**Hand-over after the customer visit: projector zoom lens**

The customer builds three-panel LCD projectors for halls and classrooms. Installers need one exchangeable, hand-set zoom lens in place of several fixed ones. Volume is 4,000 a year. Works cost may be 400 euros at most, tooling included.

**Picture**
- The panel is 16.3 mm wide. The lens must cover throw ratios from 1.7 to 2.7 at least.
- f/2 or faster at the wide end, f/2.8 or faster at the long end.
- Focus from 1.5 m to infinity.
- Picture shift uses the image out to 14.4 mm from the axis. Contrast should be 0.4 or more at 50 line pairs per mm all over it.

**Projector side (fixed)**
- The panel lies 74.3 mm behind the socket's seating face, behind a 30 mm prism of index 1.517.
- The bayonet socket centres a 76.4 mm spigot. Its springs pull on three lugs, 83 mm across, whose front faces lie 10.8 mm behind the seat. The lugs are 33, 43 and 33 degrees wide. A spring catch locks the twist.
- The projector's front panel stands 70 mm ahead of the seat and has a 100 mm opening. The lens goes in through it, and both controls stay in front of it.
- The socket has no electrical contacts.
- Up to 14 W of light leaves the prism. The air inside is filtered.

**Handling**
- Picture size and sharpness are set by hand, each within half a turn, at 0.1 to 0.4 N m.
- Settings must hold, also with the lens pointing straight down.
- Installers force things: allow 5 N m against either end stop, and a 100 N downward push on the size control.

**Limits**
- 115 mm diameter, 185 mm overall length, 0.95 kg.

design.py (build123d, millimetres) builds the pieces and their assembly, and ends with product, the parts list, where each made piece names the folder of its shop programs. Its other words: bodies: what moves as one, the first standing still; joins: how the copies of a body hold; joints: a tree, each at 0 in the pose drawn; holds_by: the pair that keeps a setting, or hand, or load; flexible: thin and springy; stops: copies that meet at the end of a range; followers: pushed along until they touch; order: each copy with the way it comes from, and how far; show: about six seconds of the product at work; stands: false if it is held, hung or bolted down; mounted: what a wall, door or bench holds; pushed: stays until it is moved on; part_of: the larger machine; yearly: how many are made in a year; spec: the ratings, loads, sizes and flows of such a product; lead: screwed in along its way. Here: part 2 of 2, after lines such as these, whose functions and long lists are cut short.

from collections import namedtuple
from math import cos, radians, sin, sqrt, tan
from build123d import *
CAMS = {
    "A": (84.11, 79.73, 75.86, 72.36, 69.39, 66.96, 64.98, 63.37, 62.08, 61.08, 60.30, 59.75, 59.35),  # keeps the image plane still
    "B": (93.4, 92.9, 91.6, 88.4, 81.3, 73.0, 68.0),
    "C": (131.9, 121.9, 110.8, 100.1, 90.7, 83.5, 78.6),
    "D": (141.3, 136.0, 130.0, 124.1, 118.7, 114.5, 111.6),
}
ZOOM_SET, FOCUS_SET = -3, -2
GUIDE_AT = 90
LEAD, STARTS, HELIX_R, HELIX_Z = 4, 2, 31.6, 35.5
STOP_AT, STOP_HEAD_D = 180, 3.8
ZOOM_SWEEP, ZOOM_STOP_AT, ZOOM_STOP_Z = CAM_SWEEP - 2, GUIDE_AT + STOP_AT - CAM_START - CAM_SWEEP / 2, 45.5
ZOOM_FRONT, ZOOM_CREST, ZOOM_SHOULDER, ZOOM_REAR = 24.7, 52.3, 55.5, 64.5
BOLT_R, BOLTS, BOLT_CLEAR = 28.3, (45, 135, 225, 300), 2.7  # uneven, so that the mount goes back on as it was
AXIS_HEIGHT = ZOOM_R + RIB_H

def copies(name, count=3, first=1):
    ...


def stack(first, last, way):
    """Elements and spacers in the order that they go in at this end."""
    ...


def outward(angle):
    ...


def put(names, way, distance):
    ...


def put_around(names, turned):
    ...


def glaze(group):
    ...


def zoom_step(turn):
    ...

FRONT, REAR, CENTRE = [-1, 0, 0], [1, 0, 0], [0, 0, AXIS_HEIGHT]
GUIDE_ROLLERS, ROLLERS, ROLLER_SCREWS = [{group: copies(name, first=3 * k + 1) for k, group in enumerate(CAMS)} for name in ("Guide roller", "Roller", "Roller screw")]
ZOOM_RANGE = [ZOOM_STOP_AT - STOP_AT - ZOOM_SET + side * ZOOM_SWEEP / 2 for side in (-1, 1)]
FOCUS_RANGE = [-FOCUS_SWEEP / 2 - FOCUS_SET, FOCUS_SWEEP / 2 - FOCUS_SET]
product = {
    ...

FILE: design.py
    "order": [
        {"put": ["Fixed barrel-1"]},
        *put(["Thrust washer-1", "Wave washer-1", "Thrust washer-2", "Cam barrel-1"], REAR, 110),
        glaze("rear"),
        *put(["@group rear"], REAR, 20),
        # One cell at a time goes in on the plug, and gets its followers before the next.
        *[step for group in reversed(CAMS) for step in (
            glaze(group), *put([f"@group {group}"], FRONT, 130),
            *[step for names in (GUIDE_ROLLERS, ROLLERS, ROLLER_SCREWS) for step in put_around(names[group], GUIDE_AT)])],
        {"group": "front", "steps": [{"put": ["Focus cell-1"]}, *put([*stack(1, 4, -1), "Retainer-1"], FRONT, 40), *put(["Drag ring-1"], REAR, 20)]},
        {"put": ["@front"], "from": FRONT, "travel": 30, "lead": LEAD, "at": CENTRE},
        *put(["Stop screw-1"], outward(STOP_AT + FOCUS_SET), 20),
        *put(["Stop screw-2"], outward(ZOOM_STOP_AT), 20),
        {"group": "rings", "steps": [{"put": ["Zoom ring-1"]}, *put(["Coupling ring-1"], FRONT, 55), *put_around(copies("Zoom ring screw"), ZOOM_SET)]},
        *put(["@rings"], REAR, 130),
        *put_around(copies("Tab screw"), ZOOM_SET),
        {"group": "mount", "steps": [{"put": ["Mount-1"]}, *put(copies("Bush", len(BOLTS)), REAR, 10)]},
        *put(["Shim-1", "@mount", *copies("Washer", len(BOLTS)), *copies("Mount screw", len(BOLTS))], REAR, 35),
        *put(["Focus ring-1"], FRONT, 35),
        *put_around(copies("Focus ring screw"), FOCUS_SET),
    ],
    "show": [
        *[zoom_step(ZOOM_RANGE[0] + abs(turn)) for turn in range(-6, ZOOM_SWEEP + 1, 2)],
        {"move": {"focus": FOCUS_RANGE[0]}, "seconds": 0.8},
        {"move": {"focus": FOCUS_RANGE[1]}, "seconds": 1.4},
    ],
    "stands": False,
    "mounted": ["Mount-1"],
    "part_of": "LCD projector",
    "spec": {"size": [163.5, 101, 101], "grams": 840,  # loads: a hand's full twist against the stops, and its push on the zoom ring
             "loads": [{"joint": "zoom", "newton_metres": 5}, {"joint": "focus", "newton_metres": 5}, {"on": "Zoom ring-1", "newtons": 100, "way": [0, 0, -1], "at": [ZOOM_CREST, 0, 2 * AXIS_HEIGHT]}]},
}
